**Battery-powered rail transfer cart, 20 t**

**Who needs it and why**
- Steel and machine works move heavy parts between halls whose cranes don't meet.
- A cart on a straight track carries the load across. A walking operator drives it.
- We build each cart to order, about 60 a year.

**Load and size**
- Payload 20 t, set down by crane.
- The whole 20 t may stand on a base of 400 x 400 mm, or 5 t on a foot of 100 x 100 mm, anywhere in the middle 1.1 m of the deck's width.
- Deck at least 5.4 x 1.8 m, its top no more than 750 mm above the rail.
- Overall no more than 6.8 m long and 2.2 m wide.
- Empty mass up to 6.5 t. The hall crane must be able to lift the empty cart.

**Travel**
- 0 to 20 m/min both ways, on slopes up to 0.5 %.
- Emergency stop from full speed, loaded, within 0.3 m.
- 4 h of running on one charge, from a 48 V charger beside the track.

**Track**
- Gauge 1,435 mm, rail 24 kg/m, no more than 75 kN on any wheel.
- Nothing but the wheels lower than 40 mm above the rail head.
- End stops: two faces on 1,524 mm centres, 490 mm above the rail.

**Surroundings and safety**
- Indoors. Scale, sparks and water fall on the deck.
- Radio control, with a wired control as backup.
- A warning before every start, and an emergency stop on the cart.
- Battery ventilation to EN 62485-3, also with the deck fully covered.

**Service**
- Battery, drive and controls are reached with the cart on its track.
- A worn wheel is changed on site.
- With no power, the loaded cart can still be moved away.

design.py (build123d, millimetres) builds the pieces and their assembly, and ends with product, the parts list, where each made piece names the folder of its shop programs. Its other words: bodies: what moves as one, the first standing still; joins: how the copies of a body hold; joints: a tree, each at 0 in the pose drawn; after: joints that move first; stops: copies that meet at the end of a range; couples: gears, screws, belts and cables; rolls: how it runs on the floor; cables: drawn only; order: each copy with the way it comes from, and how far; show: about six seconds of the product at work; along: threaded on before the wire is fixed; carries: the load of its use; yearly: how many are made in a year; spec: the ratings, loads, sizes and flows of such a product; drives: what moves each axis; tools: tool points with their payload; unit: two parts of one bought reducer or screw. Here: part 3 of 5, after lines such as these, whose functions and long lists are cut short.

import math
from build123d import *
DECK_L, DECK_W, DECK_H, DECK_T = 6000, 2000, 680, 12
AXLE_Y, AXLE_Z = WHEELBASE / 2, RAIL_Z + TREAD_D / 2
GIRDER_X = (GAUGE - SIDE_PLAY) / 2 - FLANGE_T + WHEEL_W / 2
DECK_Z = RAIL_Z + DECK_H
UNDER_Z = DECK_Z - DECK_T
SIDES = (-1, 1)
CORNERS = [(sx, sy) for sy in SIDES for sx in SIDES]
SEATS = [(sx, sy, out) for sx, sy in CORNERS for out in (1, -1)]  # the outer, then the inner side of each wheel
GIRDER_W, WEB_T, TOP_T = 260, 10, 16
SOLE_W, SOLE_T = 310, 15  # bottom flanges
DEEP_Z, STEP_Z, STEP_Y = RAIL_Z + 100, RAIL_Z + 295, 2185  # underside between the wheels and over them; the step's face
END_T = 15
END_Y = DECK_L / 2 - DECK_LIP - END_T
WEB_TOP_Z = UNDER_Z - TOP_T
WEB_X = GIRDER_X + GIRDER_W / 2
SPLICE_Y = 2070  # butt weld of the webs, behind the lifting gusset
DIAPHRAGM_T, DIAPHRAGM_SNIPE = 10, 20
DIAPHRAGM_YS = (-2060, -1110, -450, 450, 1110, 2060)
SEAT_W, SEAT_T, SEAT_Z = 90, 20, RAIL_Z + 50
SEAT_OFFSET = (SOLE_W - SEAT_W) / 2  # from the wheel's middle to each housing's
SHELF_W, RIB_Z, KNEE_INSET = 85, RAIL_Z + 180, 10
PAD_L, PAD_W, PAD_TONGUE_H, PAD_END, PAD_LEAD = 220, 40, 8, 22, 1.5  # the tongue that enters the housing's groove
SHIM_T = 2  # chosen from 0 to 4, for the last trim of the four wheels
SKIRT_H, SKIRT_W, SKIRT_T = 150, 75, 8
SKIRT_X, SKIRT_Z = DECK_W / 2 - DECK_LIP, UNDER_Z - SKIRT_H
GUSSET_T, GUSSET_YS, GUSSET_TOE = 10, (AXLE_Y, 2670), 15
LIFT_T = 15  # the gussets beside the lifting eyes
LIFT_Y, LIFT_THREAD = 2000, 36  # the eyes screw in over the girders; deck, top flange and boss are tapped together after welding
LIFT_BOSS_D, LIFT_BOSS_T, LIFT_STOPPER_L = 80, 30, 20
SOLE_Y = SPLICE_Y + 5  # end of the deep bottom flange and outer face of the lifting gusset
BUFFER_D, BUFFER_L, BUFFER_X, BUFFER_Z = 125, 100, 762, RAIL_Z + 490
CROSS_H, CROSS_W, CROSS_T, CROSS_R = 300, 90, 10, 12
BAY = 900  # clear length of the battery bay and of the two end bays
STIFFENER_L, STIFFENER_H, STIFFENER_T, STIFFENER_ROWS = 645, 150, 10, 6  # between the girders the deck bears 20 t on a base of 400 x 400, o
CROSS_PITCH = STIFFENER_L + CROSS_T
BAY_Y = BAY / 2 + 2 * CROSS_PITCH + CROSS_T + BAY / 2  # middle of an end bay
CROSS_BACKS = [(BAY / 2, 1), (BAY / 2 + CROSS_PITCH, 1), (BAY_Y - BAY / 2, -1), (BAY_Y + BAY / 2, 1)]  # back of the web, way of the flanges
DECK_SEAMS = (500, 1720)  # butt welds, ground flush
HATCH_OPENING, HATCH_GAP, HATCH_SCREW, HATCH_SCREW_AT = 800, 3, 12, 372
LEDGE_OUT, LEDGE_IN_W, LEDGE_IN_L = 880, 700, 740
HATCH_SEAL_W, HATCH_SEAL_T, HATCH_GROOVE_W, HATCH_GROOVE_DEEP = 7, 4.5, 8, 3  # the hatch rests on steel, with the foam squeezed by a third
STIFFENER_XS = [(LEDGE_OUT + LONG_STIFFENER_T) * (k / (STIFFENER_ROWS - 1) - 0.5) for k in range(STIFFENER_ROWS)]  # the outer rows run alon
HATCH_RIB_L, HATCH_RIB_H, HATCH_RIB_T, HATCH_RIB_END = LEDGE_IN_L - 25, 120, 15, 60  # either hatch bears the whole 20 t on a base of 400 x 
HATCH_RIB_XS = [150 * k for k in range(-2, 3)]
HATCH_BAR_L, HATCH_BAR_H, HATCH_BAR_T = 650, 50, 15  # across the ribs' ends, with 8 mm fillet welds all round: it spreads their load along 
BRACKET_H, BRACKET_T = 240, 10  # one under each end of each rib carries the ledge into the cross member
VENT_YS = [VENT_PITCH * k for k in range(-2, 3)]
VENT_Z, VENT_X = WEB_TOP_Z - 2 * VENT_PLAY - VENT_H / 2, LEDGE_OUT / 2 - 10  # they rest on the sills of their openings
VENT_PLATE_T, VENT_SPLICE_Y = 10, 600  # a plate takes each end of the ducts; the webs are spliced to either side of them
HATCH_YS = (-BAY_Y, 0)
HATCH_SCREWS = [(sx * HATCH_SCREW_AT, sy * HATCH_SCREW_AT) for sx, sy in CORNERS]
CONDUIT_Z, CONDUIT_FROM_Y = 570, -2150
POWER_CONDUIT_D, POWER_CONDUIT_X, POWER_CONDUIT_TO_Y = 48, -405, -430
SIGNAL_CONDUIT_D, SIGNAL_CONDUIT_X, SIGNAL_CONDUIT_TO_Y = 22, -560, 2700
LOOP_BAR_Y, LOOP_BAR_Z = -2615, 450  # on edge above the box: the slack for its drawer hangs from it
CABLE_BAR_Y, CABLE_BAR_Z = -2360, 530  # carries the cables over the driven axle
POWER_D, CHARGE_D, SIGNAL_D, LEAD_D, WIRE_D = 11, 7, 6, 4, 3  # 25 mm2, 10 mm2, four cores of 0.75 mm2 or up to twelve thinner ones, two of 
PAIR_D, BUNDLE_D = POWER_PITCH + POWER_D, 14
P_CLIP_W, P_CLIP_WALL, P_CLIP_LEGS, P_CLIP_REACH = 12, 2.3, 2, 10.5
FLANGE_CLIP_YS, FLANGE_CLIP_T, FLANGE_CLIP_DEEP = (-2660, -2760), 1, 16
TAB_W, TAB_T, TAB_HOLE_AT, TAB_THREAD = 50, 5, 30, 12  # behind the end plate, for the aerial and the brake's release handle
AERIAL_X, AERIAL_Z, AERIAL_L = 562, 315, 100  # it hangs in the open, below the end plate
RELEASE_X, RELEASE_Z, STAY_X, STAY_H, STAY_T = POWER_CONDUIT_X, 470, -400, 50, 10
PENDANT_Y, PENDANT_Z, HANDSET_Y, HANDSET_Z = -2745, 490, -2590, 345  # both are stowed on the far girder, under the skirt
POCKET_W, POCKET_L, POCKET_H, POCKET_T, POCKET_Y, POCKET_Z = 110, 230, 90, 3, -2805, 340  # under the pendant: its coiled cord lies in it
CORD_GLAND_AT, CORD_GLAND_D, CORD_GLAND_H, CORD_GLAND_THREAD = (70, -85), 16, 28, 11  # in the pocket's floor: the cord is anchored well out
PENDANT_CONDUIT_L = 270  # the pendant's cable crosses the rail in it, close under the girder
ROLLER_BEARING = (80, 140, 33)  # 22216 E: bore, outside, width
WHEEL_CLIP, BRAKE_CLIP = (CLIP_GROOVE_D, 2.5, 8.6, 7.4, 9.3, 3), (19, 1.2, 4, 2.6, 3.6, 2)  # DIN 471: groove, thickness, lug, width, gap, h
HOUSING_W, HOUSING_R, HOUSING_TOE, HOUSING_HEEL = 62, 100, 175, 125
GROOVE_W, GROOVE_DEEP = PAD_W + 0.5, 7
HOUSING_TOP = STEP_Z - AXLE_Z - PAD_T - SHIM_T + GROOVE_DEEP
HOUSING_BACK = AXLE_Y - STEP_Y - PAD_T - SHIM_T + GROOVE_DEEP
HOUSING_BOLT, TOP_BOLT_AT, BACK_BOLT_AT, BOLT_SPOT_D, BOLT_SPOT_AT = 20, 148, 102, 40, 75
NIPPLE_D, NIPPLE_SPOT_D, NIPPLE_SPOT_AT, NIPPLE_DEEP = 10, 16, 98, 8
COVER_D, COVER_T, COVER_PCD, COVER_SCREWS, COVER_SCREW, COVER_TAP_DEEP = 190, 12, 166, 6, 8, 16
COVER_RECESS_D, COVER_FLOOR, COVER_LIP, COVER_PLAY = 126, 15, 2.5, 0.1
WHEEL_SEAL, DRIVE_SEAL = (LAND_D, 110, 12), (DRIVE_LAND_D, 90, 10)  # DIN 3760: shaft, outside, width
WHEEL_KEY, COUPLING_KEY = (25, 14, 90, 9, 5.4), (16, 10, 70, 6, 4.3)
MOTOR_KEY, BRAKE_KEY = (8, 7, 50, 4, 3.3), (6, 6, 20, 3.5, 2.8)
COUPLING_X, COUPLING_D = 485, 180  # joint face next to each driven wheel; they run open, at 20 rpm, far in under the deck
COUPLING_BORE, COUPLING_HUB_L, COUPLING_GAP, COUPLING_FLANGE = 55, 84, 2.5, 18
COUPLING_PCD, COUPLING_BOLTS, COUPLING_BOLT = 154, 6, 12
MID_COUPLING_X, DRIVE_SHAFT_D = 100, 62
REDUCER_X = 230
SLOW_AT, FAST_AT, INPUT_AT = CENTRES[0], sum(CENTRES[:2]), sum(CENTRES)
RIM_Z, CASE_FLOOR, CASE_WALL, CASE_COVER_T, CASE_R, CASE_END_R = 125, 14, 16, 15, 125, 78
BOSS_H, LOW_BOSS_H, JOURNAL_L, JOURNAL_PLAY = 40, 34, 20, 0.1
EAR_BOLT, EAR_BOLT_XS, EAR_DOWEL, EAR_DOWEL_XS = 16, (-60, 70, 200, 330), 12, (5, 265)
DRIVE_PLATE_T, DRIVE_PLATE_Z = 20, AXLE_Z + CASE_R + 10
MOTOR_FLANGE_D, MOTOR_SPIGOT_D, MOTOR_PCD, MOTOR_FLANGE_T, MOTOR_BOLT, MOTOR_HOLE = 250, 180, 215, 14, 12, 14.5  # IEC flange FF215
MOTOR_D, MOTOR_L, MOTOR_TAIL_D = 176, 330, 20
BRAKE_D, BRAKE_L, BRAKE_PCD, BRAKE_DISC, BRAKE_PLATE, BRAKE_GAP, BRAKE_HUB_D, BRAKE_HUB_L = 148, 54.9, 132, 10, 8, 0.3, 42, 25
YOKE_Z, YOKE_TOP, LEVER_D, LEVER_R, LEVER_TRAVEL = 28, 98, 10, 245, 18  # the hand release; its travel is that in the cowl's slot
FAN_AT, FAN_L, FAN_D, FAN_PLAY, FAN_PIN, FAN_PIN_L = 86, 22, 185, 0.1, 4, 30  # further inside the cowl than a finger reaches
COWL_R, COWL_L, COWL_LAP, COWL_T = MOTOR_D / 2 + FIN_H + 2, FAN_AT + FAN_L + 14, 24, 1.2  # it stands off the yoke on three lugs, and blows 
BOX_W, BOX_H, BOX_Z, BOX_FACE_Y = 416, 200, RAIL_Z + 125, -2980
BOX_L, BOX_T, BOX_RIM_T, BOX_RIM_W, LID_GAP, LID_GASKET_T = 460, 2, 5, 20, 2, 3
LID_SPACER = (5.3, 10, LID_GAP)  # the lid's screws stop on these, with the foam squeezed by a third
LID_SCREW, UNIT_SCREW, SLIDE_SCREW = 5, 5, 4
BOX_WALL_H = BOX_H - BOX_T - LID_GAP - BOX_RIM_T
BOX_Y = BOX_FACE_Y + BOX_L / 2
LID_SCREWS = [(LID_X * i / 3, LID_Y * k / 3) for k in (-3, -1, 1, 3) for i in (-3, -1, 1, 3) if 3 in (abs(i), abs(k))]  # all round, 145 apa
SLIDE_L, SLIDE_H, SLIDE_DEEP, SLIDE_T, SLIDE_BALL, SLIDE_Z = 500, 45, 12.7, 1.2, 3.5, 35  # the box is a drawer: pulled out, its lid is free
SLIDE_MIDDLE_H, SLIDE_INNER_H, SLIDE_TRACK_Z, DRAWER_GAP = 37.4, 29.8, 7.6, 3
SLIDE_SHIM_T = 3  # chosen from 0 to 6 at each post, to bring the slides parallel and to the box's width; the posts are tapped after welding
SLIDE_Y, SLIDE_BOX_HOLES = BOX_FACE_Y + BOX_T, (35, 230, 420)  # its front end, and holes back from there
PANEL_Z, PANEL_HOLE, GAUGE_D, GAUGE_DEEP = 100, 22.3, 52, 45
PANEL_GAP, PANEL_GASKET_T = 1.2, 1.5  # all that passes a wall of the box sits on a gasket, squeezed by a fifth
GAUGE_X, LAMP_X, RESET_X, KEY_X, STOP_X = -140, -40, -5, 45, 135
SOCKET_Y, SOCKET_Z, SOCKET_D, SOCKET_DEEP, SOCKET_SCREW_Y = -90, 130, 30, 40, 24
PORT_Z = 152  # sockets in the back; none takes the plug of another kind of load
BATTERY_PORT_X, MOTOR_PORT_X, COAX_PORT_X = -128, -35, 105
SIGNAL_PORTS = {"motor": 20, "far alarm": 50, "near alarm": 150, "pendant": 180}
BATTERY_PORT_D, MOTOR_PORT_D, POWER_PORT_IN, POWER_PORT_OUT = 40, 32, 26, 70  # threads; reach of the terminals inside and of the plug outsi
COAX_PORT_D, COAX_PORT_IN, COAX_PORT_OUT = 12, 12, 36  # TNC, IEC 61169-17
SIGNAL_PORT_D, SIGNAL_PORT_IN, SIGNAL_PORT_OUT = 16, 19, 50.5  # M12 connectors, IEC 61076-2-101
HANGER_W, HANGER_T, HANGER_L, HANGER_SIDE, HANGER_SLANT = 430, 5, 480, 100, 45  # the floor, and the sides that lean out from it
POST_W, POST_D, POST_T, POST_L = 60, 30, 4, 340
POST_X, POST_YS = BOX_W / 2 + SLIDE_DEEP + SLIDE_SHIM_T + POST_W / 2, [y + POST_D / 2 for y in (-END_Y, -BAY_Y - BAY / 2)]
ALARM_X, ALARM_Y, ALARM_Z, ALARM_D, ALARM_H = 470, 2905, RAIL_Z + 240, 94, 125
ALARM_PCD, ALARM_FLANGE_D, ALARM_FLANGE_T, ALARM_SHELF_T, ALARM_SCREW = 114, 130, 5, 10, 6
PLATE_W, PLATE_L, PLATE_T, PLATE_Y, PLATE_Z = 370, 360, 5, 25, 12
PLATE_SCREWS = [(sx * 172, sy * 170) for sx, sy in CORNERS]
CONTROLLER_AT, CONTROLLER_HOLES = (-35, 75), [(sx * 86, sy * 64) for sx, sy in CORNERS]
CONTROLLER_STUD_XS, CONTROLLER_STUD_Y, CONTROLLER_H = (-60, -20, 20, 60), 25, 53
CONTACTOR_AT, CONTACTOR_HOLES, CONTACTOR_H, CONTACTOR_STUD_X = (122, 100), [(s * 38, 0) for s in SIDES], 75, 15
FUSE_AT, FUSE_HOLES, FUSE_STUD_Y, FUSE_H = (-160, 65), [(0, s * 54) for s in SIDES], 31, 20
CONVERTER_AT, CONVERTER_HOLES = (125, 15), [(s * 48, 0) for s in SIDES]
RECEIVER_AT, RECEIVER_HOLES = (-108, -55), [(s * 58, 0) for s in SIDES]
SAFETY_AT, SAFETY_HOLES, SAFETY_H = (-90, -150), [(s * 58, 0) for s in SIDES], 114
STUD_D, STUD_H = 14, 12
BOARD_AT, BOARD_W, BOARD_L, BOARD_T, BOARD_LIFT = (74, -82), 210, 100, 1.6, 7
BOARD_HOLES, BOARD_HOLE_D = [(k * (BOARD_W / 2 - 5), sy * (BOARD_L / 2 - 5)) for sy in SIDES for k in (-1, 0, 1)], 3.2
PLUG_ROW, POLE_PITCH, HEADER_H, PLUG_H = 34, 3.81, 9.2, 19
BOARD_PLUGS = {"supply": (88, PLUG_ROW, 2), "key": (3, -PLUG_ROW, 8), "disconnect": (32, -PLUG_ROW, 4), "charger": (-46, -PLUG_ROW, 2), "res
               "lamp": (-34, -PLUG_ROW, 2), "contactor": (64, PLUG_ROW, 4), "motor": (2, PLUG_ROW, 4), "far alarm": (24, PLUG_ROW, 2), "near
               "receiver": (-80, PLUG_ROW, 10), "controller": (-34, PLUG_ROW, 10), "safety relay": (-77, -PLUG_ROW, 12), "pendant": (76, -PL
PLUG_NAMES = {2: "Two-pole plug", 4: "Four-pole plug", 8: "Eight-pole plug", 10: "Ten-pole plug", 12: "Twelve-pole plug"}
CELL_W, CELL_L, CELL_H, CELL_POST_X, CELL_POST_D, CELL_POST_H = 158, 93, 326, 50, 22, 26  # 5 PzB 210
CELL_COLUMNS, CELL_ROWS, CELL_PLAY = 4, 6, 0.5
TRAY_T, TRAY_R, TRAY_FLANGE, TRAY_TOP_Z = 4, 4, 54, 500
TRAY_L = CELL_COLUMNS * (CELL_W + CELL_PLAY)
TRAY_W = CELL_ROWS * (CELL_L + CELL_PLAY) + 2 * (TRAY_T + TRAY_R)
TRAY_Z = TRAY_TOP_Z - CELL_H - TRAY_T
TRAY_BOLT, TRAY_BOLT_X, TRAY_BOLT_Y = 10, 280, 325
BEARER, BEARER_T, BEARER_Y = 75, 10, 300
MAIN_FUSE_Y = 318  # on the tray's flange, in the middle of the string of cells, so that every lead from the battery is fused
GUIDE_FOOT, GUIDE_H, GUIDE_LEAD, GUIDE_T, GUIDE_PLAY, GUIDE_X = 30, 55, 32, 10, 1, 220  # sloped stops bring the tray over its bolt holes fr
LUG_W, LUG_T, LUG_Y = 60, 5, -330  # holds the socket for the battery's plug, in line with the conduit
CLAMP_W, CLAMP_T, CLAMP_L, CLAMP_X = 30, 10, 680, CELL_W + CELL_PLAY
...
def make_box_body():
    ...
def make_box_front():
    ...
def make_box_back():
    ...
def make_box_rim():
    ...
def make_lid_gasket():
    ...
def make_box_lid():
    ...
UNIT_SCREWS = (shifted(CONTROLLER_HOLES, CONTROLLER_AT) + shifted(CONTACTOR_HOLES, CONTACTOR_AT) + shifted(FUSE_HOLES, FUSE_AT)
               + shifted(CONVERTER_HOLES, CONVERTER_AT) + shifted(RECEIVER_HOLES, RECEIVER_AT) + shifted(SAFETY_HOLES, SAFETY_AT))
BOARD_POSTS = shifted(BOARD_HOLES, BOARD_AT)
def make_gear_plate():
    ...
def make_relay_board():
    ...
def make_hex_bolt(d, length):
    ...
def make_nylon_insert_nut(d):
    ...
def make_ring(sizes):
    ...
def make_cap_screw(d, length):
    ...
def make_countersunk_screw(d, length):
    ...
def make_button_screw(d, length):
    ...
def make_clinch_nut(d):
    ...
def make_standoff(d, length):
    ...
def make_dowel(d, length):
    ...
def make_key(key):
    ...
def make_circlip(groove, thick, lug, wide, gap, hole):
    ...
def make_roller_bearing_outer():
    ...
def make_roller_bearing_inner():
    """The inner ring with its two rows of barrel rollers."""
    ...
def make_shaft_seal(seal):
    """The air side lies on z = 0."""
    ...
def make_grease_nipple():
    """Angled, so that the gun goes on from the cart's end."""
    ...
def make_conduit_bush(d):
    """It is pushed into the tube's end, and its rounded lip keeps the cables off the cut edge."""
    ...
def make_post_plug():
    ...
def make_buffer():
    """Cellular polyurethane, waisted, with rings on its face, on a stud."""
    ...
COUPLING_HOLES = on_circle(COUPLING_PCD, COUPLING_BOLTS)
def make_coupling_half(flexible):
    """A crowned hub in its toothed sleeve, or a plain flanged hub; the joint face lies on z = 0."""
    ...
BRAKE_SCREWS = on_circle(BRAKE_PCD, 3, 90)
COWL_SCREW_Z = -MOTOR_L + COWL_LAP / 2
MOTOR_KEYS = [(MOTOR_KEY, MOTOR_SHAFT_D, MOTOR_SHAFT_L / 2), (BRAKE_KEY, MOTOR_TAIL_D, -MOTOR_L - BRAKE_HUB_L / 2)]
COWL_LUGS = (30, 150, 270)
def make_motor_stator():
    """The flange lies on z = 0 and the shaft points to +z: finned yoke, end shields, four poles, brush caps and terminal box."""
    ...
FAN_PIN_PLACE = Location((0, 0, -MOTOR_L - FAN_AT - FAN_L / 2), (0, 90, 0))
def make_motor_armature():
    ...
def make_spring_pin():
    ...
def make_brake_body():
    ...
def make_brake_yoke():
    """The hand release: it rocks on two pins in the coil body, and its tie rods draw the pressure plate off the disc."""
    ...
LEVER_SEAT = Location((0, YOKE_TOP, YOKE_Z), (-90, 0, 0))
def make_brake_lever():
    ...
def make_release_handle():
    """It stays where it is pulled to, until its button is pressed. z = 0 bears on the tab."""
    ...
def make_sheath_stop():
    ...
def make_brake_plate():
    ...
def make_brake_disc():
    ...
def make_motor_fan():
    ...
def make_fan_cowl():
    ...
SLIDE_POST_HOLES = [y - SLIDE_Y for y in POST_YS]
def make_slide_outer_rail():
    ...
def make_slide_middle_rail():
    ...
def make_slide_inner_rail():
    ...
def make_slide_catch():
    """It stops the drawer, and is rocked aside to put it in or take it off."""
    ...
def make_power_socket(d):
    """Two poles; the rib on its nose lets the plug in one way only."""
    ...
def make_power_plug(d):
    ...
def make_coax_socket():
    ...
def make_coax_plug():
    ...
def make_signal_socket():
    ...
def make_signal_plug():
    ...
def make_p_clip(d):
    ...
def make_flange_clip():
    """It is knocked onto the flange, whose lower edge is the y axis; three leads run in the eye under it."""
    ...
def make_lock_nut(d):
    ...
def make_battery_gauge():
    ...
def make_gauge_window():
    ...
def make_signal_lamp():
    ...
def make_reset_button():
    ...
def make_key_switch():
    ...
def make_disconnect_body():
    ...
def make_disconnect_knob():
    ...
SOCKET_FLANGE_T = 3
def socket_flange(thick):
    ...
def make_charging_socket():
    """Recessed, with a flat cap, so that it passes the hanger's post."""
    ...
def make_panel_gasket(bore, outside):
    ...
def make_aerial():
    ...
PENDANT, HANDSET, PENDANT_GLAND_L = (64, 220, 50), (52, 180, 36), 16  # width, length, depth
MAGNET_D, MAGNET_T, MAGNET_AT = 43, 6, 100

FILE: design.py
def make_hand_control(sizes, corded):
    """Its back lies on z = 0. From the top: stop, start, forward, reverse, and the speed knob."""
    width, length, deep = sizes
    with BuildPart() as control:
        with BuildSketch():
            RectangleRounded(width, length, 12, align=(Align.CENTER, Align.MIN))
        extrude(amount=deep)
        fillet(control.edges().group_by(Axis.Z)[-1], 5)
        with Locations((0, length * 0.13, deep)):
            Cylinder(13, 7, align=UP)
            Box(6, 24, 16, align=UP)
        with Locations(*[(0, length * k / 6, deep) for k in (2, 3, 4)]):
            Cylinder(11, 4, align=UP)
        with Locations((0, length * 0.86, deep)):
            add(turned([(0, 0), (9, 0), (9, 10), (16, 11), (16, 20, 4), (0, 22)]))
        if corded:
            with Locations(Location((0, 0, 0.7 * deep), (90, 0, 0))):
                Cylinder(8, PENDANT_GLAND_L, align=UP)
    return control.part


def make_cord_gland():
    """z = 0 bears on the pocket's floor. Above its seal, two screws draw a saddle onto the cord."""
    with BuildPart() as gland:
        add(turned(shaft_points(-CORD_GLAND_THREAD, [(CORD_GLAND_D, CORD_GLAND_H)], 0.5)))
        with BuildSketch():
            RegularPolygon(10, 6, major_radius=False)
        extrude(amount=5)
        with Locations((0, 0, CORD_GLAND_H - 4)):
            Box(26, 8, 8)
            with Locations(*[Location((s * 10, 4, 0), (-90, 0, 0)) for s in SIDES]):
                Cylinder(2.75, 2, align=UP)
        Hole((SIGNAL_D + 0.4) / 2)
    return gland.part


def make_magnet():
    return turned([(0, -MAGNET_T), (MAGNET_D / 2, -MAGNET_T, 1), (MAGNET_D / 2, 0), (0, 0)])


FOOT_T = 4


def footed_unit(foot, body, holes, studs=()):
    """A unit on the gear plate: its foot with the screw holes, its body, and its power studs."""
    with BuildPart() as unit:
        with BuildSketch():
            RectangleRounded(*foot, 4)
        extrude(amount=FOOT_T)
        with BuildSketch():
            RectangleRounded(*body[:2], 3)
        extrude(amount=body[2])
        with Locations(*at_height(holes, FOOT_T)):
            Hole(CLEARANCE[5] / 2)
        for x, y in studs:
            with Locations((x, y, body[2])):
                Cylinder(STUD_D / 2, STUD_H, align=UP)
    return unit.part


def make_controller():
    return footed_unit((190, 146), (152, 140, CONTROLLER_H), CONTROLLER_HOLES, [(x, CONTROLLER_STUD_Y) for x in CONTROLLER_STUD_XS])


def make_contactor():
    return footed_unit((92, 48), (58, 46, CONTACTOR_H), CONTACTOR_HOLES, [(s * CONTACTOR_STUD_X, 0) for s in SIDES])


def make_fuse():
    return footed_unit((36, 124), (34, 88, FUSE_H), FUSE_HOLES, [(0, s * FUSE_STUD_Y) for s in SIDES])


UNIT_H = 34


def make_converter():
    return footed_unit((110, 64), (78, 62, UNIT_H), CONVERTER_HOLES)


def make_receiver():
    return footed_unit((130, 70), (98, 68, UNIT_H), RECEIVER_HOLES)


def make_safety_relay():
    return footed_unit((130, 30), (99, 22.5, SAFETY_H), SAFETY_HOLES)  # on its mounting foot


def make_board_plug(poles):
    """A vertical header with its keyed plug in place."""
    with BuildPart() as plug:
        Box(poles * POLE_PITCH + 1.4, 7.2, HEADER_H, align=UP)
        with Locations((0, 0, HEADER_H)):
            Box(poles * POLE_PITCH, 11, PLUG_H - HEADER_H, align=UP)
        with Locations(Plane.XZ.offset(5.5)), Locations((0, PLUG_H - 4)), GridLocations(POLE_PITCH, 0, poles, 1):
            Hole(1.3, 2)  # clamping screws
    return plug.part


ALARM_BASE_D, ALARM_BASE_H = ALARM_D + 4, 45


def make_alarm_base():
    """It hangs from z = 0."""
    with BuildPart() as base:
        Cylinder(ALARM_FLANGE_D / 2, ALARM_FLANGE_T, align=DOWN)
        Cylinder(ALARM_BASE_D / 2, ALARM_BASE_H, align=DOWN)
        with Locations(*ALARM_SCREWS):
            Hole(CLEARANCE[ALARM_SCREW] / 2)
    return base.part


def make_alarm_dome():
    r = ALARM_D / 2
    return turned([(r, -ALARM_BASE_H), (r - 2, -ALARM_H, 42), (0, -ALARM_H), (0, 3 - ALARM_H), (r - 5, 3 - ALARM_H, 39), (r - 3, -ALARM_BASE_H)])


def make_cell():
    with BuildPart() as cell:
        with BuildSketch():
            RectangleRounded(CELL_W, CELL_L, 5)
        extrude(amount=CELL_H)
        with Locations(*[(s * CELL_POST_X, 0, CELL_H) for s in SIDES]):
            Cylinder(CELL_POST_D / 2, CELL_POST_H, align=UP)
        with Locations((0, 0, CELL_H)):
            Cylinder(17, 10, align=UP)  # vent plug
    return cell.part


# ======== Places
def along(x, y, z, sy, t):
    """An upright plate along the track, centred on x; its own x points to the end sy."""
    return Plane(origin=(x - sy * t / 2, y, z), x_dir=(0, sy, 0), z_dir=(sy, 0, 0)).location


def across(x, y, z, sx, t):
    """An upright plate across the track, centred on y; its own x points to the side sx."""
    return Plane(origin=(x, y + sx * t / 2, z), x_dir=(sx, 0, 0), z_dir=(0, -sx, 0)).location


def lengthwise(x, y, z):
    """A bar that starts at y and runs to +y."""
    return Location((x, y, z), (-90, 0, 0))


def axial(x, y, way):
    """On an axle, with its own z toward the side named and its own y up."""
    return Plane(origin=(x, y, AXLE_Z), x_dir=(0, way, 0), z_dir=(way, 0, 0)).location


def keyed(key, d, z):
    return Plane(origin=(d / 2 - key[3], 0, z), x_dir=(0, 0, 1), z_dir=(1, 0, 0)).location


def facing(z, way):
    return Location((0, 0, z), (0 if way > 0 else 180, 0, 0))


def seat_x(sx, out, offset=SEAT_OFFSET):
    return sx * (GIRDER_X + out * offset)


def skirt_from(sx, y):
    return Plane((sx * SKIRT_X, y, SKIRT_Z + SKIRT_H / 2), (0, 0, -sx), (0, 1, 0)).location


def towards(sy):
    return Rot(0, 0, 0 if sy > 0 else 180)


FLIP = Rot(180, 0, 0)
WEB_OFFSET = (GIRDER_W - WEB_T) / 2
CROSSES = sorted((sy * y, sy * way) for sy in SIDES for y, way in CROSS_BACKS)
STIFFENER_YS = sorted(sy * (BAY / 2 + CROSS_T + STIFFENER_L / 2 + k * CROSS_PITCH) for sy in SIDES for k in (0, 1))
LONG_STIFFENERS = [(x, BAY_Y) for x in STIFFENER_XS] + [(STIFFENER_XS[0], -BAY_Y), (STIFFENER_XS[-1], -BAY_Y), (STIFFENER_XS[0], 0)]  # the far end's bay; beside the hatches
VENT_PLATE_XS = ((LEDGE_OUT + VENT_PLATE_T) / 2, SKIRT_X - VENT_PLATE_T / 2)
WHEELS = [axial(sx * GIRDER_X, sy * AXLE_Y, sx) for sx, sy in CORNERS]
HOUSINGS = [axial(seat_x(sx, out), sy * AXLE_Y, sy) for sx, sy, out in SEATS]
BEARINGS = [axial(seat_x(sx, out), sy * AXLE_Y, sx * out) for sx, sy, out in SEATS]  # z points away from the wheel
NEAR_COVERS = [place * facing(-HOUSING_W / 2, 1) for place in BEARINGS]
FAR_COVERS = [place * facing(HOUSING_W / 2, -1) for place in BEARINGS]
PADS = ([h * Plane((TOP_BOLT_AT + PAD_END, HOUSING_TOP - GROOVE_DEEP, 0), (0, 0, 1), (-1, 0, 0)).location for h in HOUSINGS]
        + [h * Plane((GROOVE_DEEP - HOUSING_BACK, -BACK_BOLT_AT - PAD_END, 0), (0, 0, -1), (0, 1, 0)).location for h in HOUSINGS])  # on the floors of the grooves
BACK_BOLTS = [h * Location((SEAT_BACK_Y - AXLE_Y, -BACK_BOLT_AT, 0), (0, -90, 0)) for h in HOUSINGS]
HOUSING_NUTS = [h * Location((TOP_BOLT_AT, STEP_Z + SOLE_T - AXLE_Z, 0), (-90, 0, 0)) for h in HOUSINGS]
DRIVEN_SEATS = (1, 3)  # the inner housings of the driven axle, counted from 0
REDUCER = axial(REDUCER_X, -AXLE_Y, 1)
SLOW, FAST, INPUT = [REDUCER * Pos(x, 0, 0) for x in (SLOW_AT, FAST_AT, INPUT_AT)]
MOTOR = INPUT * Pos(0, 0, MOTOR_Z)
TAIL = MOTOR * facing(-MOTOR_L, -1)
BRAKE = TAIL * Rot(0, 0, 180)
LEVER = BRAKE * LEVER_SEAT
RELEASE_STAY = along(STAY_X, BAY / 2 - BAY_Y, AXLE_Z + LEVER_R, -1, STAY_T)
SHEATH_STOP = RELEASE_STAY * Pos(STAY_L, 0, STAY_T)
TABS = [Pos(AERIAL_X, -END_Y, AERIAL_Z), Pos(RELEASE_X, -END_Y, RELEASE_Z)]
AERIAL, RELEASE = [tab * Pos(0, TAB_HOLE_AT) * FLIP for tab in TABS]
HAND_CONTROLS = [Plane((WEB_X + MAGNET_T, y, z), side, (1, 0, 0)).location for y, z, side in ((PENDANT_Y, PENDANT_Z, (0, 0, 1)), (HANDSET_Y, HANDSET_Z, (0, 1, 0)))]
POCKET = Pos(WEB_X, POCKET_Y, POCKET_Z)
CORD_GLAND = POCKET * Pos(*CORD_GLAND_AT, POCKET_T)
CORD_Y, CORD_Z = POCKET_Y + CORD_GLAND_AT[1], STEP_Z - SIGNAL_CONDUIT_D / 2
PENDANT_CONDUIT = Location((GIRDER_X + SOLE_W / 2 - 5, CORD_Y, CORD_Z), (0, -90, 0))
FLOATING = axial(COUPLING_GAP - COUPLING_X, -AXLE_Y, 1)
JOINT_FACES = [axial(x, -AXLE_Y, 1) for x in (-COUPLING_X, MID_COUPLING_X, COUPLING_X)]
COUPLING_HALVES = [axial(-COUPLING_X, -AXLE_Y, -1)] + [face * facing(0, way) for face in JOINT_FACES for way in SIDES][1:]
RIGID_HALVES = (0, 3)  # a floating shaft has one toothed half at each end, and no more
BOX = Pos(0, BOX_Y, BOX_Z)
FRONT = Plane(origin=(0, BOX_FACE_Y, BOX_Z + PANEL_Z), x_dir=(1, 0, 0), z_dir=(0, -1, 0)).location
BACK = Location((0, BOX_FACE_Y + BOX_L, BOX_Z + PORT_Z), (-90, 0, 0))
SOCKET_PLACE = Plane(origin=(-BOX_W / 2, BOX_Y + SOCKET_Y, BOX_Z + SOCKET_Z), x_dir=(0, -1, 0), z_dir=(-1, 0, 0)).location
PLATE = BOX * Pos(0, PLATE_Y, PLATE_Z + PLATE_T)
BOARD = PLATE * Pos(*BOARD_AT, BOARD_LIFT)
POSTS = [Pos(sx * POST_X, y, POST_Z) * towards(sx) for y in POST_YS for sx in SIDES]
SLIDES = [Plane((sx * (BOX_W / 2 + SLIDE_DEEP), SLIDE_Y, BOX_Z + SLIDE_Z), (0, -1, 0), (-sx, 0, 0)).location for sx in SIDES]
BATTERY_PORTS = [BACK * Pos(BATTERY_PORT_X, 0), lengthwise(POWER_CONDUIT_X, LUG_Y, CONDUIT_Z)]
MOTOR_PORT, COAX_PORT = BACK * Pos(MOTOR_PORT_X, 0), BACK * Pos(COAX_PORT_X, 0)
PORTS = {name: BACK * Pos(x, 0) for name, x in SIGNAL_PORTS.items()}
ALARMS = [towards(-sy) * Pos(ALARM_X, -ALARM_Y, ALARM_Z + ALARM_H) for sy in SIDES]
CABLE_BAR, LOOP_BAR = Pos(0, CABLE_BAR_Y, CABLE_BAR_Z), lengthwise(0, LOOP_BAR_Y, LOOP_BAR_Z)
CLIPS = [(bar * Pos(x, 0), d) for bar, clips in ((CABLE_BAR, P_CLIPS[:4]), (LOOP_BAR, P_CLIPS)) for x, d in clips]
FLANGE_CLIPS = [Pos(GIRDER_X - SOLE_W / 2, y, STEP_Z) for y in FLANGE_CLIP_YS]
MAIN_FUSE = Location((0, -MAIN_FUSE_Y, TRAY_TOP_Z), (0, 0, 90))
CELL_XS = [(k - (CELL_COLUMNS - 1) / 2) * (CELL_W + CELL_PLAY) for k in range(CELL_COLUMNS)]
CELL_YS = [(k - (CELL_ROWS - 1) / 2) * (CELL_L + CELL_PLAY) for k in range(CELL_ROWS)]

if __name__ == "__main__":
    deck, hatch, ledge, top_flange, web, end_web = make_deck_plate(), make_hatch(), make_hatch_ledge(), make_top_flange(), make_web(), make_end_web()
    bottom_flange, end_flange, deep_diaphragm, end_diaphragm = make_bottom_flange(), make_end_flange(), make_diaphragm(), make_end_diaphragm()
    seat_plate, seat_shelf, seat_rib, seat_knee, pad = make_seat_plate(), make_seat_shelf(), make_seat_rib(), make_seat_knee(), make_housing_pad()
    short_web, vent_web, vent_plate, end_stiffener, slide_shim = make_short_web(), make_vent_web(), make_vent_plate(), make_end_stiffener(), make_slide_shim()

    short_skirt, gusset, lifting_gusset, end_plate, cross_member = make_short_skirt(), make_gusset(), make_lifting_gusset(), make_end_plate(), make_cross_member()
    stiffener, long_stiffener, bearer, post, alarm_shelf = make_stiffener(), make_long_stiffener(), make_tray_bearer(), make_hanger_post(), make_alarm_shelf()
    wheel, driven_shaft, idle_shaft, housing = make_wheel(), make_driven_shaft(), make_idle_shaft(), make_bearing_housing()
    seal_cover, blind_cover, drive_cover, locating_ring = make_seal_cover(), make_blind_cover(), make_drive_cover(), make_locating_ring()
    roller_inner, roller_outer, circlip, nipple = make_roller_bearing_inner(), make_roller_bearing_outer(), make_circlip(*WHEEL_CLIP), make_grease_nipple()
    wheel_seal, drive_seal = map(make_shaft_seal, (WHEEL_SEAL, DRIVE_SEAL))
    wheel_key, coupling_key = map(make_key, (WHEEL_KEY, COUPLING_KEY))
    cover_screw, hatch_screw = make_countersunk_screw(COVER_SCREW, 25), make_countersunk_screw(HATCH_SCREW, 25)
    top_bolt, back_bolt, housing_nut, housing_washer = make_hex_bolt(20, 100), make_hex_bolt(20, 80), make_nylon_insert_nut(20), make_ring(WASHER[20])
    toothed_half, rigid_half = make_coupling_half(True), make_coupling_half(False)
    coupling_bolt, coupling_nut = make_hex_bolt(COUPLING_BOLT, 55), make_nylon_insert_nut(COUPLING_BOLT)
    alarm_screw, brake_screw, motor_bolt = make_cap_screw(ALARM_SCREW, 16), make_cap_screw(6, 65), make_hex_bolt(MOTOR_BOLT, 30)
    ear_bolt, ear_washer, ear_dowel = make_hex_bolt(EAR_BOLT, 45), make_ring(WASHER[EAR_BOLT]), make_dowel(EAR_DOWEL, 40)
    slide_screw, plate_screw, board_screw = make_button_screw(SLIDE_SCREW, 6), make_button_screw(5, 10), make_cap_screw(3, 8)
    outer_rail, middle_rail, inner_rail, catch = make_slide_outer_rail(), make_slide_middle_rail(), make_slide_inner_rail(), make_slide_catch()
    socket_screw_m4, post_screw, clinch_nut = make_button_screw(4, 10), make_button_screw(SLIDE_SCREW, 12), make_clinch_nut(4)
    plate_standoff, board_standoff = make_standoff(5, PLATE_Z), make_standoff(3, PLATE_T + BOARD_LIFT)
    battery_socket, battery_plug, signal_socket, signal_plug = make_power_socket(BATTERY_PORT_D), make_power_plug(BATTERY_PORT_D), make_signal_socket(), make_signal_plug()
    nut_12, nut_16, nut_22, nut_40 = map(make_lock_nut, (TAB_THREAD, SIGNAL_PORT_D, 22, BATTERY_PORT_D))
    control_gasket, battery_gasket, signal_gasket = make_panel_gasket(22, 29), make_panel_gasket(BATTERY_PORT_D, 50), make_panel_gasket(SIGNAL_PORT_D, 20)
    alarm_base, alarm_dome, buffer, cell = make_alarm_base(), make_alarm_dome(), make_buffer(), make_cell()
    hatch_rib, bracket, vent_tube, guide, cable_bar, end_tab = make_hatch_rib(), make_ledge_bracket(), make_vent_tube(), make_tray_guide(), make_cable_bar(), make_end_tab()
    power_bush, signal_bush, post_plug = make_conduit_bush(POWER_CONDUIT_D), make_conduit_bush(SIGNAL_CONDUIT_D), make_post_plug()
    tray_end, clamp, tray_bolt, clamp_bolt, tray_washer = make_tray_end(), make_cell_clamp(), make_hex_bolt(10, 16), make_hex_bolt(10, 30), make_ring(WASHER[10])
    shim, lid_spacer, lid_washer, fuse = make_housing_shim(), make_ring(LID_SPACER), make_ring(WASHER[LID_SCREW]), make_fuse()
    power_clip, signal_clip, flange_clip = make_p_clip(PAIR_D), make_p_clip(SIGNAL_D), make_flange_clip()
    hatch_bar, magnet, plugs = make_hatch_bar(), make_magnet(), {poles: make_board_plug(poles) for poles in PLUG_NAMES}
    hatch_seal, lifting_boss, eye_stopper = make_hatch_seal(), make_lifting_boss(), make_eye_stopper()

    assembly = Compound(children=[
        Pos(0, -DECK_END_Y, UNDER_Z) * make_deck_drive_plate(),  # Deck drive plate-1
        *[Pos(0, sy * middle(DECK_SEAMS), UNDER_Z) * deck for sy in SIDES],  # Deck plate
        Pos(0, 0, UNDER_Z) * make_deck_battery_plate(),  # Deck battery plate-1
        Pos(0, DECK_END_Y, UNDER_Z) * make_deck_end_plate(),  # Deck end plate-1
        *[Pos(0, y, UNDER_Z - DECK_T) * ledge for y in HATCH_YS],  # Hatch ledge
        *[Pos(0, y, UNDER_Z - HATCH_GROOVE_DEEP) * hatch_seal for y in HATCH_YS],  # Hatch seal
        *[Pos(0, y, UNDER_Z) * hatch for y in HATCH_YS],  # Hatch
        *[along(x, y, UNDER_Z, 1, HATCH_RIB_T) * hatch_rib for y in HATCH_YS for x in HATCH_RIB_XS],  # Hatch rib
        *[Location((-HATCH_BAR_L / 2, y + sy * (HATCH_RIB_L - HATCH_BAR_T) / 2, UNDER_Z - HATCH_BAR_H / 2), (0, 90, 0)) * hatch_bar for y in HATCH_YS for sy in SIDES],  # Hatch bar
        *[along(x, y + sy * BAY / 2, UNDER_Z - DECK_T, -sy, BRACKET_T) * bracket for y in HATCH_YS for sy in SIDES for x in HATCH_RIB_XS],  # Ledge bracket

        *[Pos(*p, DECK_Z) * hatch_screw for y in HATCH_YS for p in shifted(HATCH_SCREWS, (0, y))],  # Hatch screw

        *[lengthwise(sx * GIRDER_X, -END_Y, UNDER_Z - TOP_T / 2) * top_flange for sx in SIDES],  # Top flange
        *[Pos(sx * GIRDER_X, sy * LIFT_Y, WEB_TOP_Z - LIFT_BOSS_T) * lifting_boss for sx, sy in CORNERS],  # Lifting boss
        *[Pos(sx * GIRDER_X, sy * LIFT_Y, DECK_Z - 1 - LIFT_STOPPER_L) * eye_stopper for sx, sy in CORNERS],  # Eye stopper
        *[lengthwise(seat_x(-1, out, WEB_OFFSET), -SPLICE_Y, WEB_TOP_Z - WEB_H / 2) * web for out in (1, -1)],  # Web
        *[along(seat_x(1, out, WEB_OFFSET), 0, WEB_TOP_Z, 1, WEB_T) * vent_web for out in (1, -1)],  # Vent web
        *[lengthwise(seat_x(1, out, WEB_OFFSET), y, WEB_TOP_Z - WEB_H / 2) * short_web for out in (1, -1) for y in (-SPLICE_Y, VENT_SPLICE_Y)],  # Short web
        *[along(seat_x(sx, out, WEB_OFFSET), sy * SPLICE_Y, WEB_TOP_Z, sy, WEB_T) * end_web for sx, sy, out in SEATS],  # End web
        *[across(sx * GIRDER_X, y, WEB_TOP_Z, 1, DIAPHRAGM_T) * deep_diaphragm for sx in SIDES for y in DIAPHRAGM_YS],  # Diaphragm
        *[across(sx * GIRDER_X, sy * GUSSET_YS[1], WEB_TOP_Z, 1, DIAPHRAGM_T) * end_diaphragm for sx, sy in CORNERS],  # End diaphragm
        *[lengthwise(sx * GIRDER_X, -SOLE_Y, DEEP_Z + SOLE_T / 2) * bottom_flange for sx in SIDES],  # Bottom flange
        *[Pos(sx * GIRDER_X, sy * SEAT_BACK_Y, STEP_Z) * towards(sy) * end_flange for sx, sy in CORNERS],  # End flange
        *[across(seat_x(sx, out), sy * (STEP_Y - SEAT_T / 2), SEAT_Z, 1, SEAT_T) * seat_plate for sx, sy, out in SEATS],  # Seat plate
        *[Pos(seat_x(sx, out, (SOLE_W - SHELF_W) / 2), sy * (SOLE_Y + RIB_L / 2), DEEP_Z) * seat_shelf for sx, sy, out in SEATS],  # Seat shelf
        *[Pos(seat_x(sx, out, (SOLE_W - RIB_W) / 2), sy * (SOLE_Y + RIB_L / 2), RIB_Z - GUSSET_T / 2) * seat_rib for sx, sy, out in SEATS],  # Seat rib
        *[along(seat_x(sx, out, SOLE_W / 2 - KNEE_INSET), sy * SOLE_Y, DEEP_Z, sy, GUSSET_T) * seat_knee for sx, sy, out in SEATS],  # Seat knee
        *[place * Pos(0, SHIM_T, 0) * pad for place in PADS],  # Housing pad
        *[Location((VENT_X, y, VENT_Z), (0, 90, 0)) * vent_tube for y in VENT_YS],  # Vent tube
        *[along(x, 0, UNDER_Z, 1, VENT_PLATE_T) * vent_plate for x in VENT_PLATE_XS],  # Vent plate

        skirt_from(-1, -END_Y) * make_skirt(),  # Skirt-1
        *[skirt_from(1, y) * short_skirt for y in (-END_Y, BAY / 2)],  # Short skirt
        *[across(sx * WEB_X, sy * (SOLE_Y - LIFT_T / 2), UNDER_Z, sx, LIFT_T) * lifting_gusset for sx, sy in CORNERS],  # Lifting gusset
        *[across(sx * WEB_X, sy * y, UNDER_Z, sx, GUSSET_T) * gusset for sx, sy in CORNERS for y in GUSSET_YS],  # Gusset
        *[across(0, sy * (END_Y + END_T / 2), UNDER_Z, -sy, END_T) * end_plate for sy in SIDES],  # End plate
        *[across(0, y, UNDER_Z - CROSS_H / 2, -way, 0) * cross_member for y, way in CROSSES],  # Cross member
        *[along(x, y, UNDER_Z, 1, STIFFENER_T) * stiffener for y in STIFFENER_YS for x in STIFFENER_XS],  # Stiffener
        *[lengthwise(x, y - BAY / 2, UNDER_Z - STIFFENER_H / 2) * long_stiffener for x, y in LONG_STIFFENERS],  # Long stiffener
        *[along(x, sy * END_Y, UNDER_Z, -sy, STIFFENER_T) * end_stiffener for sy in SIDES for x in STIFFENER_XS],  # End stiffener
        lengthwise(POWER_CONDUIT_X, CONDUIT_FROM_Y, CONDUIT_Z) * make_power_conduit(),  # Power conduit-1
        lengthwise(SIGNAL_CONDUIT_X, CONDUIT_FROM_Y, CONDUIT_Z) * make_signal_conduit(),  # Signal conduit-1
        *[lengthwise(POWER_CONDUIT_X, y, CONDUIT_Z) * facing(0, s) * power_bush for s, y in zip(SIDES, (CONDUIT_FROM_Y, POWER_CONDUIT_TO_Y))],  # Power bush
        *[lengthwise(SIGNAL_CONDUIT_X, y, CONDUIT_Z) * facing(0, s) * signal_bush for s, y in zip(SIDES, (CONDUIT_FROM_Y, SIGNAL_CONDUIT_TO_Y))],  # Signal bush
        PENDANT_CONDUIT * make_pendant_conduit(),  # Pendant conduit-1
        *[PENDANT_CONDUIT * facing(z, s) * signal_bush for s, z in zip(SIDES, (0, PENDANT_CONDUIT_L))],  # Signal bush
        POCKET * make_cord_pocket(),  # Cord pocket-1
        REDUCER * Pos(0, 0, RIM_Z) * make_drive_plate(),  # Drive plate-1
        *[place * cable_bar for place in (CABLE_BAR, LOOP_BAR)],  # Cable bar
        *[place * power_clip for place, d in CLIPS if d == PAIR_D],  # Power clip
        *[place * signal_clip for place, d in CLIPS if d == SIGNAL_D],  # Signal clip
        CLIPS[-1][0] * make_p_clip(WIRE_D),  # Coax clip-1
        *[place * Pos(d / 2 + P_CLIP_REACH, 0, P_CLIP_LEGS) * plate_screw for place, d in CLIPS],  # Clip screw
        *[place * flange_clip for place in FLANGE_CLIPS],  # Flange clip
        *[towards(sy) * Location((0, BEARER_Y, BEARER_Z), (0, 180, 0)) * bearer for sy in SIDES],  # Tray bearer
        *[across(sx * (TRAY_L / 2 + GUIDE_PLAY), sy * TRAY_BOLT_Y, BEARER_Z, sx, GUIDE_T) * guide for sx, sy in CORNERS],  # Tray guide
        *[along(sx * GUIDE_X, sy * (TRAY_W / 2 + TRAY_FLANGE + GUIDE_PLAY), BEARER_Z, sy, GUIDE_T) * guide for sx, sy in CORNERS],  # Tray guide
        across(POWER_CONDUIT_X, LUG_Y - LUG_T / 2, BEARER_Z, 1, LUG_T) * make_socket_lug(),  # Socket lug-1
        RELEASE_STAY * make_release_stay(),  # Release stay-1
        *[place * end_tab for place in TABS],  # End tab
        BOX * Pos(0, 0, -DRAWER_GAP - HANGER_T) * make_hanger_tray(),  # Hanger tray-1
        *[place * post for place in POSTS],  # Hanger post
        *[place * Pos(0, 0, POST_L) * post_plug for place in POSTS],  # Post plug
        *[place * alarm_shelf for place in ALARMS],  # Alarm shelf

        *[place * wheel for place in WHEELS],  # Wheel
        *[place * driven_shaft for place in WHEELS[:2]],  # Driven shaft
        *[place * idle_shaft for place in WHEELS[2:]],  # Idle shaft
        *[place * keyed(*IDLE_KEYS[0]) * wheel_key for place in WHEELS],  # Wheel key
        *[place * housing for place in HOUSINGS],  # Bearing housing
        *[place * Location((0, SHIM_T, 0), (90, 0, 0)) * shim for place in PADS],  # Housing shim
        *[place * roller_inner for place in BEARINGS],  # Roller bearing inner ring
        *[place * roller_outer for place in BEARINGS],  # Roller bearing outer ring
        *[place * Pos(0, 0, ROLLER_BEARING[2] / 2) * circlip for place in BEARINGS],  # Circlip
        *[place * facing(s * ROLLER_BEARING[2] / 2, s) * locating_ring for place in BEARINGS[1::2] for s in SIDES],  # Locating ring
        *[place * seal_cover for place in NEAR_COVERS],  # Seal cover
        *[place * Pos(0, 0, COVER_LIP - COVER_T) * wheel_seal for place in NEAR_COVERS],  # Wheel seal
        *[place * blind_cover for k, place in enumerate(FAR_COVERS) if k not in DRIVEN_SEATS],  # Blind cover
        *[FAR_COVERS[k] * drive_cover for k in DRIVEN_SEATS],  # Drive cover
        *[FAR_COVERS[k] * Pos(0, 0, COVER_LIP - COVER_T) * drive_seal for k in DRIVEN_SEATS],  # Drive seal
        *[place * FLIP * Pos(*p, COVER_T) * cover_screw for place in NEAR_COVERS + FAR_COVERS for p in COVER_HOLES],  # Cover screw
        *[h * Location((0, -NIPPLE_SPOT_AT, 0), (90, 0, 0)) * nipple for h in HOUSINGS],  # Grease nipple
        *[h * Location((TOP_BOLT_AT, BOLT_SPOT_AT, 0), (90, 0, 0)) * housing_washer for h in HOUSINGS],  # Housing washer
        *[h * Location((TOP_BOLT_AT, BOLT_SPOT_AT - WASHER[20][2], 0), (90, 0, 0)) * top_bolt for h in HOUSINGS],  # Top bolt
        *[place * housing_washer for place in BACK_BOLTS],  # Housing washer
        *[place * Pos(0, 0, WASHER[20][2]) * back_bolt for place in BACK_BOLTS],  # Back bolt
        *[place * housing_washer for place in HOUSING_NUTS],  # Housing washer
        *[place * Pos(0, 0, WASHER[20][2]) * housing_nut for place in HOUSING_NUTS],  # Housing nut

        FLOATING * make_drive_shaft(),  # Drive shaft-1
        *[place * toothed_half for k, place in enumerate(COUPLING_HALVES) if k not in RIGID_HALVES],  # Gear coupling half
        *[COUPLING_HALVES[k] * rigid_half for k in RIGID_HALVES],  # Rigid coupling half
        *[place * Rot(0, 0, turn) * keyed(COUPLING_KEY, COUPLING_BORE, COUPLING_GAP + COUPLING_HUB_L / 2) * coupling_key
          for turn in key_turns(COUPLING_KEY) for place in COUPLING_HALVES],  # Coupling key
        *[face * Pos(*p, COUPLING_FLANGE) * coupling_bolt for face in (JOINT_FACES[0], JOINT_FACES[1] * FLIP, JOINT_FACES[2] * FLIP) for p in COUPLING_HOLES],  # Coupling bolt
        *[face * Pos(*p, COUPLING_FLANGE) * coupling_nut for face in (JOINT_FACES[0] * FLIP, *JOINT_FACES[1:]) for p in COUPLING_HOLES],  # Coupling nut

        REDUCER * make_reducer_case(),  # Reducer case-1
        REDUCER * Pos(0, 0, RIM_Z) * make_reducer_cover(),  # Reducer cover-1
        INPUT * facing(-BOSS_H, -1) * make_motor_bell(),  # Motor bell-1
        REDUCER * make_output_shaft(),  # Output shaft-1
        SLOW * make_slow_pinion_shaft(),  # Slow pinion shaft-1
        FAST * make_fast_pinion_shaft(),  # Fast pinion shaft-1
        INPUT * make_input_pinion_shaft(),  # Input pinion shaft-1
        REDUCER * FILLER * make_breather_plug(),  # Breather plug-1
        REDUCER * SIGHT_GLASS * make_sight_glass(),  # Sight glass-1
        REDUCER * DRAIN * make_oil_plug(),  # Oil plug-1
        *[REDUCER * Pos(*p, RIM_Z + DRIVE_PLATE_T) * ear_washer for p in EAR_BOLTS],  # Reducer washer
        *[REDUCER * Pos(*p, RIM_Z + DRIVE_PLATE_T + WASHER[16][2]) * ear_bolt for p in EAR_BOLTS],  # Reducer bolt
        *[REDUCER * Pos(*p, RIM_Z - 20) * ear_dowel for p in EAR_DOWELS],  # Reducer dowel

        MOTOR * make_motor_stator(),  # Motor stator-1
        MOTOR * make_motor_armature(),  # Motor armature-1
        MOTOR * keyed(*MOTOR_KEYS[0]) * make_key(MOTOR_KEY),  # Motor key-1
        MOTOR * keyed(*MOTOR_KEYS[1]) * make_key(BRAKE_KEY),  # Small key-1
        *[MOTOR * FLIP * Pos(*p, MOTOR_FLANGE_T) * motor_bolt for p in MOTOR_BOLTS],  # Motor bolt
        BRAKE * make_brake_body(),  # Brake coil body-1
        BRAKE * make_brake_plate(),  # Brake pressure plate-1
        TAIL * make_brake_disc(),  # Brake disc-1
        TAIL * Pos(0, 0, BRAKE_HUB_L) * make_circlip(*BRAKE_CLIP),  # Brake circlip-1
        *[BRAKE * Pos(*p, BRAKE_L) * brake_screw for p in BRAKE_SCREWS],  # Brake screw
        BRAKE * make_brake_yoke(),  # Brake yoke-1
        LEVER * make_brake_lever(),  # Brake lever-1
        SHEATH_STOP * make_sheath_stop(),  # Sheath stop-1
        RELEASE * make_release_handle(),  # Release handle-1
        *[place * nut_12 for place in (SHEATH_STOP * Pos(0, 0, -STAY_T), RELEASE * Pos(0, 0, -TAB_T))],  # Release nut
        TAIL * Pos(0, 0, FAN_AT) * make_motor_fan(),  # Motor fan-1
        MOTOR * FAN_PIN_PLACE * make_spring_pin(),  # Fan pin-1
        TAIL * make_fan_cowl(),  # Fan cowl-1
        *[MOTOR * Rot(0, 0, a) * Location((COWL_R + COWL_T, 0, COWL_SCREW_Z), (0, 90, 0)) * plate_screw for a in COWL_LUGS],  # Cowl screw

        *[place * outer_rail for place in SLIDES],  # Slide outer rail
        *[place * middle_rail for place in SLIDES],  # Slide middle rail
        *[place * inner_rail for place in SLIDES],  # Slide inner rail
        *[place * catch for place in SLIDES],  # Slide catch
        *[along(sx * (POST_X - (POST_W + SLIDE_SHIM_T) / 2), y, BOX_Z + SLIDE_Z, 1, SLIDE_SHIM_T) * slide_shim for sx in SIDES for y in POST_YS],  # Slide shim
        *[place * Pos(-back, 0, SLIDE_T) * post_screw for place in SLIDES for back in SLIDE_POST_HOLES],  # Post screw
        *[place * Pos(-back, 0, SLIDE_DEEP - SLIDE_T) * FLIP * slide_screw for place in SLIDES for back in SLIDE_BOX_HOLES],  # Box screw
        *[place * Pos(-back, 0, SLIDE_DEEP + BOX_T) * clinch_nut for place in SLIDES for back in SLIDE_BOX_HOLES],  # Box nut
        BOX * make_box_body(),  # Box body-1
        across(0, BOX_FACE_Y + BOX_T / 2, BOX_Z, 1, BOX_T) * make_box_front(),  # Box front-1
        across(0, BOX_FACE_Y + BOX_L - BOX_T / 2, BOX_Z, 1, BOX_T) * make_box_back(),  # Box back-1
        BOX * Pos(0, 0, BOX_WALL_H) * make_box_rim(),  # Box rim-1
        BOX * Pos(0, 0, BOX_WALL_H + BOX_RIM_T) * make_lid_gasket(),  # Lid gasket-1
        BOX * Pos(0, 0, BOX_H - BOX_T) * make_box_lid(),  # Box lid-1
        *[BOX * Pos(*p, BOX_WALL_H + BOX_RIM_T) * lid_spacer for p in LID_SCREWS],  # Lid spacer
        *[BOX * Pos(*p, BOX_H) * lid_washer for p in LID_SCREWS],  # Lid washer
        *[BOX * Pos(*p, BOX_H + WASHER[LID_SCREW][2]) * plate_screw for p in LID_SCREWS],  # Lid screw
        *[BOX * Pos(*p, 0) * plate_standoff for p in PLATE_STANDOFFS],  # Plate standoff
        PLATE * Pos(0, 0, -PLATE_T) * make_gear_plate(),  # Gear plate-1
        *[PLATE * Pos(*p, 0) * plate_screw for p in PLATE_SCREWS],  # Plate screw
        PLATE * Pos(*CONTROLLER_AT) * make_controller(),  # Motor controller-1
        PLATE * Pos(*CONTACTOR_AT) * make_contactor(),  # Main contactor-1
        PLATE * Pos(*FUSE_AT) * fuse,  # Charging fuse-1
        PLATE * Pos(*CONVERTER_AT) * make_converter(),  # Converter-1
        PLATE * Pos(*RECEIVER_AT) * make_receiver(),  # Radio receiver-1
        PLATE * Pos(*SAFETY_AT) * make_safety_relay(),  # Safety relay-1
        *[PLATE * Pos(*p, FOOT_T) * plate_screw for p in UNIT_SCREWS],  # Unit screw
        *[PLATE * Pos(*p, -PLATE_T) * board_standoff for p in BOARD_POSTS],  # Board standoff
        BOARD * make_relay_board(),  # Relay board-1
        *[BOARD * Pos(*p, BOARD_T) * board_screw for p in BOARD_HOLES],  # Board screw
        *[BOARD * Pos(x, y, BOARD_T) * plugs[2] for x, y, poles in BOARD_PLUGS.values() if poles == 2],  # Two-pole plug
        *[BOARD * Pos(x, y, BOARD_T) * plugs[4] for x, y, poles in BOARD_PLUGS.values() if poles == 4],  # Four-pole plug
        *[BOARD * Pos(x, y, BOARD_T) * plugs[8] for x, y, poles in BOARD_PLUGS.values() if poles == 8],  # Eight-pole plug
        *[BOARD * Pos(x, y, BOARD_T) * plugs[10] for x, y, poles in BOARD_PLUGS.values() if poles == 10],  # Ten-pole plug
        *[BOARD * Pos(x, y, BOARD_T) * plugs[12] for x, y, poles in BOARD_PLUGS.values() if poles == 12],  # Twelve-pole plug
        FRONT * Pos(GAUGE_X, 0) * make_battery_gauge(),  # Battery gauge-1
        FRONT * Pos(GAUGE_X, 0) * make_gauge_window(),  # Gauge window-1

        FRONT * Pos(GAUGE_X, 0) * make_panel_gasket(GAUGE_D, GAUGE_D + 8),  # Gauge gasket-1
        FRONT * Pos(GAUGE_X, 0, -BOX_T) * make_lock_nut(GAUGE_D),  # Gauge nut-1
        FRONT * Pos(LAMP_X, 0) * make_signal_lamp(),  # Signal lamp-1
        FRONT * Pos(RESET_X, 0) * make_reset_button(),  # Reset button-1
        FRONT * Pos(KEY_X, 0) * make_key_switch(),  # Key switch-1
        FRONT * Pos(STOP_X, 0) * make_disconnect_body(),  # Emergency disconnect-1
        FRONT * Pos(STOP_X, 0) * make_disconnect_knob(),  # Emergency stop knob-1
        *[FRONT * Pos(x, 0, z) * nut_22 for x, z in ((LAMP_X, -BOX_T), (RESET_X, -BOX_T), (KEY_X, -BOX_T), (STOP_X, 5))],  # Control nut
        *[FRONT * Pos(x, 0, z) * control_gasket for x, z in ((LAMP_X, 0), (RESET_X, 0), (KEY_X, 0), (STOP_X, -BOX_T - PANEL_GASKET_T))],  # Control gasket
        *[place * battery_gasket for place in BATTERY_PORTS],  # Battery socket gasket
        *[place * battery_socket for place in BATTERY_PORTS],  # Battery socket
        *[place * Pos(0, 0, -wall) * nut_40 for place, wall in zip(BATTERY_PORTS, (BOX_T, LUG_T))],  # Battery socket nut
        *[place * battery_plug for place in BATTERY_PORTS],  # Battery plug
        MOTOR_PORT * make_panel_gasket(MOTOR_PORT_D, 41),  # Power socket gasket-1
        MOTOR_PORT * make_power_socket(MOTOR_PORT_D),  # Power socket-1
        MOTOR_PORT * Pos(0, 0, -BOX_T) * make_lock_nut(MOTOR_PORT_D),  # Power socket nut-1
        MOTOR_PORT * make_power_plug(MOTOR_PORT_D),  # Power plug-1
        *[place * signal_gasket for place in PORTS.values()],  # Signal socket gasket
        *[place * Pos(0, 0, -BOX_T) * nut_16 for place in PORTS.values()],  # Signal socket nut
        *[PORTS[name] * signal_socket for name in ("far alarm", "near alarm")],  # Signal socket
        *[PORTS[name] * signal_plug for name in ("far alarm", "near alarm")],  # Signal plug
        PORTS["motor"] * signal_socket,  # Brake socket-1
        PORTS["motor"] * signal_plug,  # Brake plug-1
        PORTS["pendant"] * signal_socket,  # Pendant socket-1
        PORTS["pendant"] * signal_plug,  # Pendant plug-1
        COAX_PORT * make_panel_gasket(COAX_PORT_D, 18),  # Aerial gasket-1
        COAX_PORT * make_coax_socket(),  # Coax socket-1
        COAX_PORT * make_coax_plug(),  # Coax plug-1
        AERIAL * make_aerial(),  # Aerial-1
        *[place * nut_12 for place in (COAX_PORT * Pos(0, 0, -BOX_T), AERIAL * Pos(0, 0, -TAB_T))],  # Aerial nut
        CORD_GLAND * make_cord_gland(),  # Cord gland-1
        CORD_GLAND * Pos(0, 0, -POCKET_T) * nut_16,  # Cord gland nut-1
        HAND_CONTROLS[0] * make_hand_control(PENDANT, True),  # Pendant-1
        HAND_CONTROLS[1] * make_hand_control(HANDSET, False),  # Radio handset-1
        HAND_CONTROLS[0] * Pos(0, MAGNET_AT) * magnet,  # Pendant magnet-1
        HAND_CONTROLS[1] * Pos(0, MAGNET_AT) * magnet,  # Handset magnet-1
        SOCKET_PLACE * socket_flange(PANEL_GASKET_T),  # Charging socket gasket-1
        SOCKET_PLACE * make_charging_socket(),  # Charging socket-1
        *[SOCKET_PLACE * Pos(s * SOCKET_SCREW_Y, 0, -BOX_T) * FLIP * clinch_nut for s in SIDES],  # Socket nut
        *[SOCKET_PLACE * Pos(s * SOCKET_SCREW_Y, 0, PANEL_GAP + SOCKET_FLANGE_T) * socket_screw_m4 for s in SIDES],  # Socket screw

        *[place * alarm_base for place in ALARMS],  # Alarm base
        *[place * alarm_dome for place in ALARMS],  # Alarm dome
        *[place * Pos(*p, -ALARM_FLANGE_T) * FLIP * alarm_screw for place in ALARMS for p in ALARM_SCREWS],  # Alarm screw
        *[Location((sx * BUFFER_X, sy * (END_Y + END_T), BUFFER_Z), (-90 * sy, 0, 0)) * buffer for sx, sy in CORNERS],  # Buffer

        Pos(0, 0, TRAY_Z) * make_battery_tray(),  # Battery tray-1
        *[along(sx * (TRAY_L + TRAY_T) / 2, 0, TRAY_Z, 1, TRAY_T) * tray_end for sx in SIDES],  # Tray end
        *[Pos(x, y, TRAY_Z + TRAY_T) * cell for x in CELL_XS for y in CELL_YS],  # Cell
        *[Pos(sx * CLAMP_X, 0, TRAY_TOP_Z) * clamp for sx in SIDES],  # Cell clamp
        *[Pos(*p, TRAY_TOP_Z) * tray_washer for p in TRAY_BOLTS],  # Tray washer
        *[Pos(*p, TRAY_TOP_Z + WASHER[10][2]) * tray_bolt for p in TRAY_BOLTS],  # Tray bolt
        *[Pos(*p, TRAY_TOP_Z + CLAMP_T) * tray_washer for p in CLAMP_BOLTS],  # Tray washer
        *[Pos(*p, TRAY_TOP_Z + CLAMP_T + WASHER[10][2]) * clamp_bolt for p in CLAMP_BOLTS],  # Clamp bolt
        MAIN_FUSE * fuse,  # Main fuse-1
        *[MAIN_FUSE * Pos(*p, FOOT_T) * plate_screw for p in FUSE_HOLES],  # Fuse screw
    ])


# ======== The product
BLUE, BLACK, CREAM, GREY = "#2f9be0 paint", "#2b2b2d paint", "#efeada paint", "#5f7684 paint"
STEEL = "mild steel S235"


def made(material, finish, *names):
    return {name: {"folder": name.lower().replace(" ", "_"), "material": material, "finish": finish} for name in names}


def bought(name, material, finish, grams, *threads):
    return {"bought": name, "material": material, "finish": finish, "grams": grams, **({"threads": list(threads)} if threads else {})}


def thread(male, d, pitch, start, end):
    start, end = [(0, 0, p) if isinstance(p, (int, float)) else p for p in (start, end)]
    return {"male": male, "d": d, "pitch": pitch, "from": list(start), "to": list(end)}


def bought_key(key):
    return bought("parallel key DIN6885 A %d x %d x %d, steel C45" % key[:3], "steel C45", "bright steel", round(math.prod(key[:3]) * 0.0074))


def bought_seal(seal, grams):
    return bought("rotary shaft seal %d x %d x %d, type A, nbr" % seal, "rubber NBR", "black rubber", grams)


MOTOR_NAME = "permanent-magnet DC traction motor 48 V 2.2 kW 1500 rpm, 55 A, IP44, finned and fan-cooled, with thermal switch, flange FF215, shaft 28 x 60"
BRAKE_NAME = "spring-applied brake 32 N m, 24 V, bore 20, 148 x 54.9, with a hand release that opens a contact"
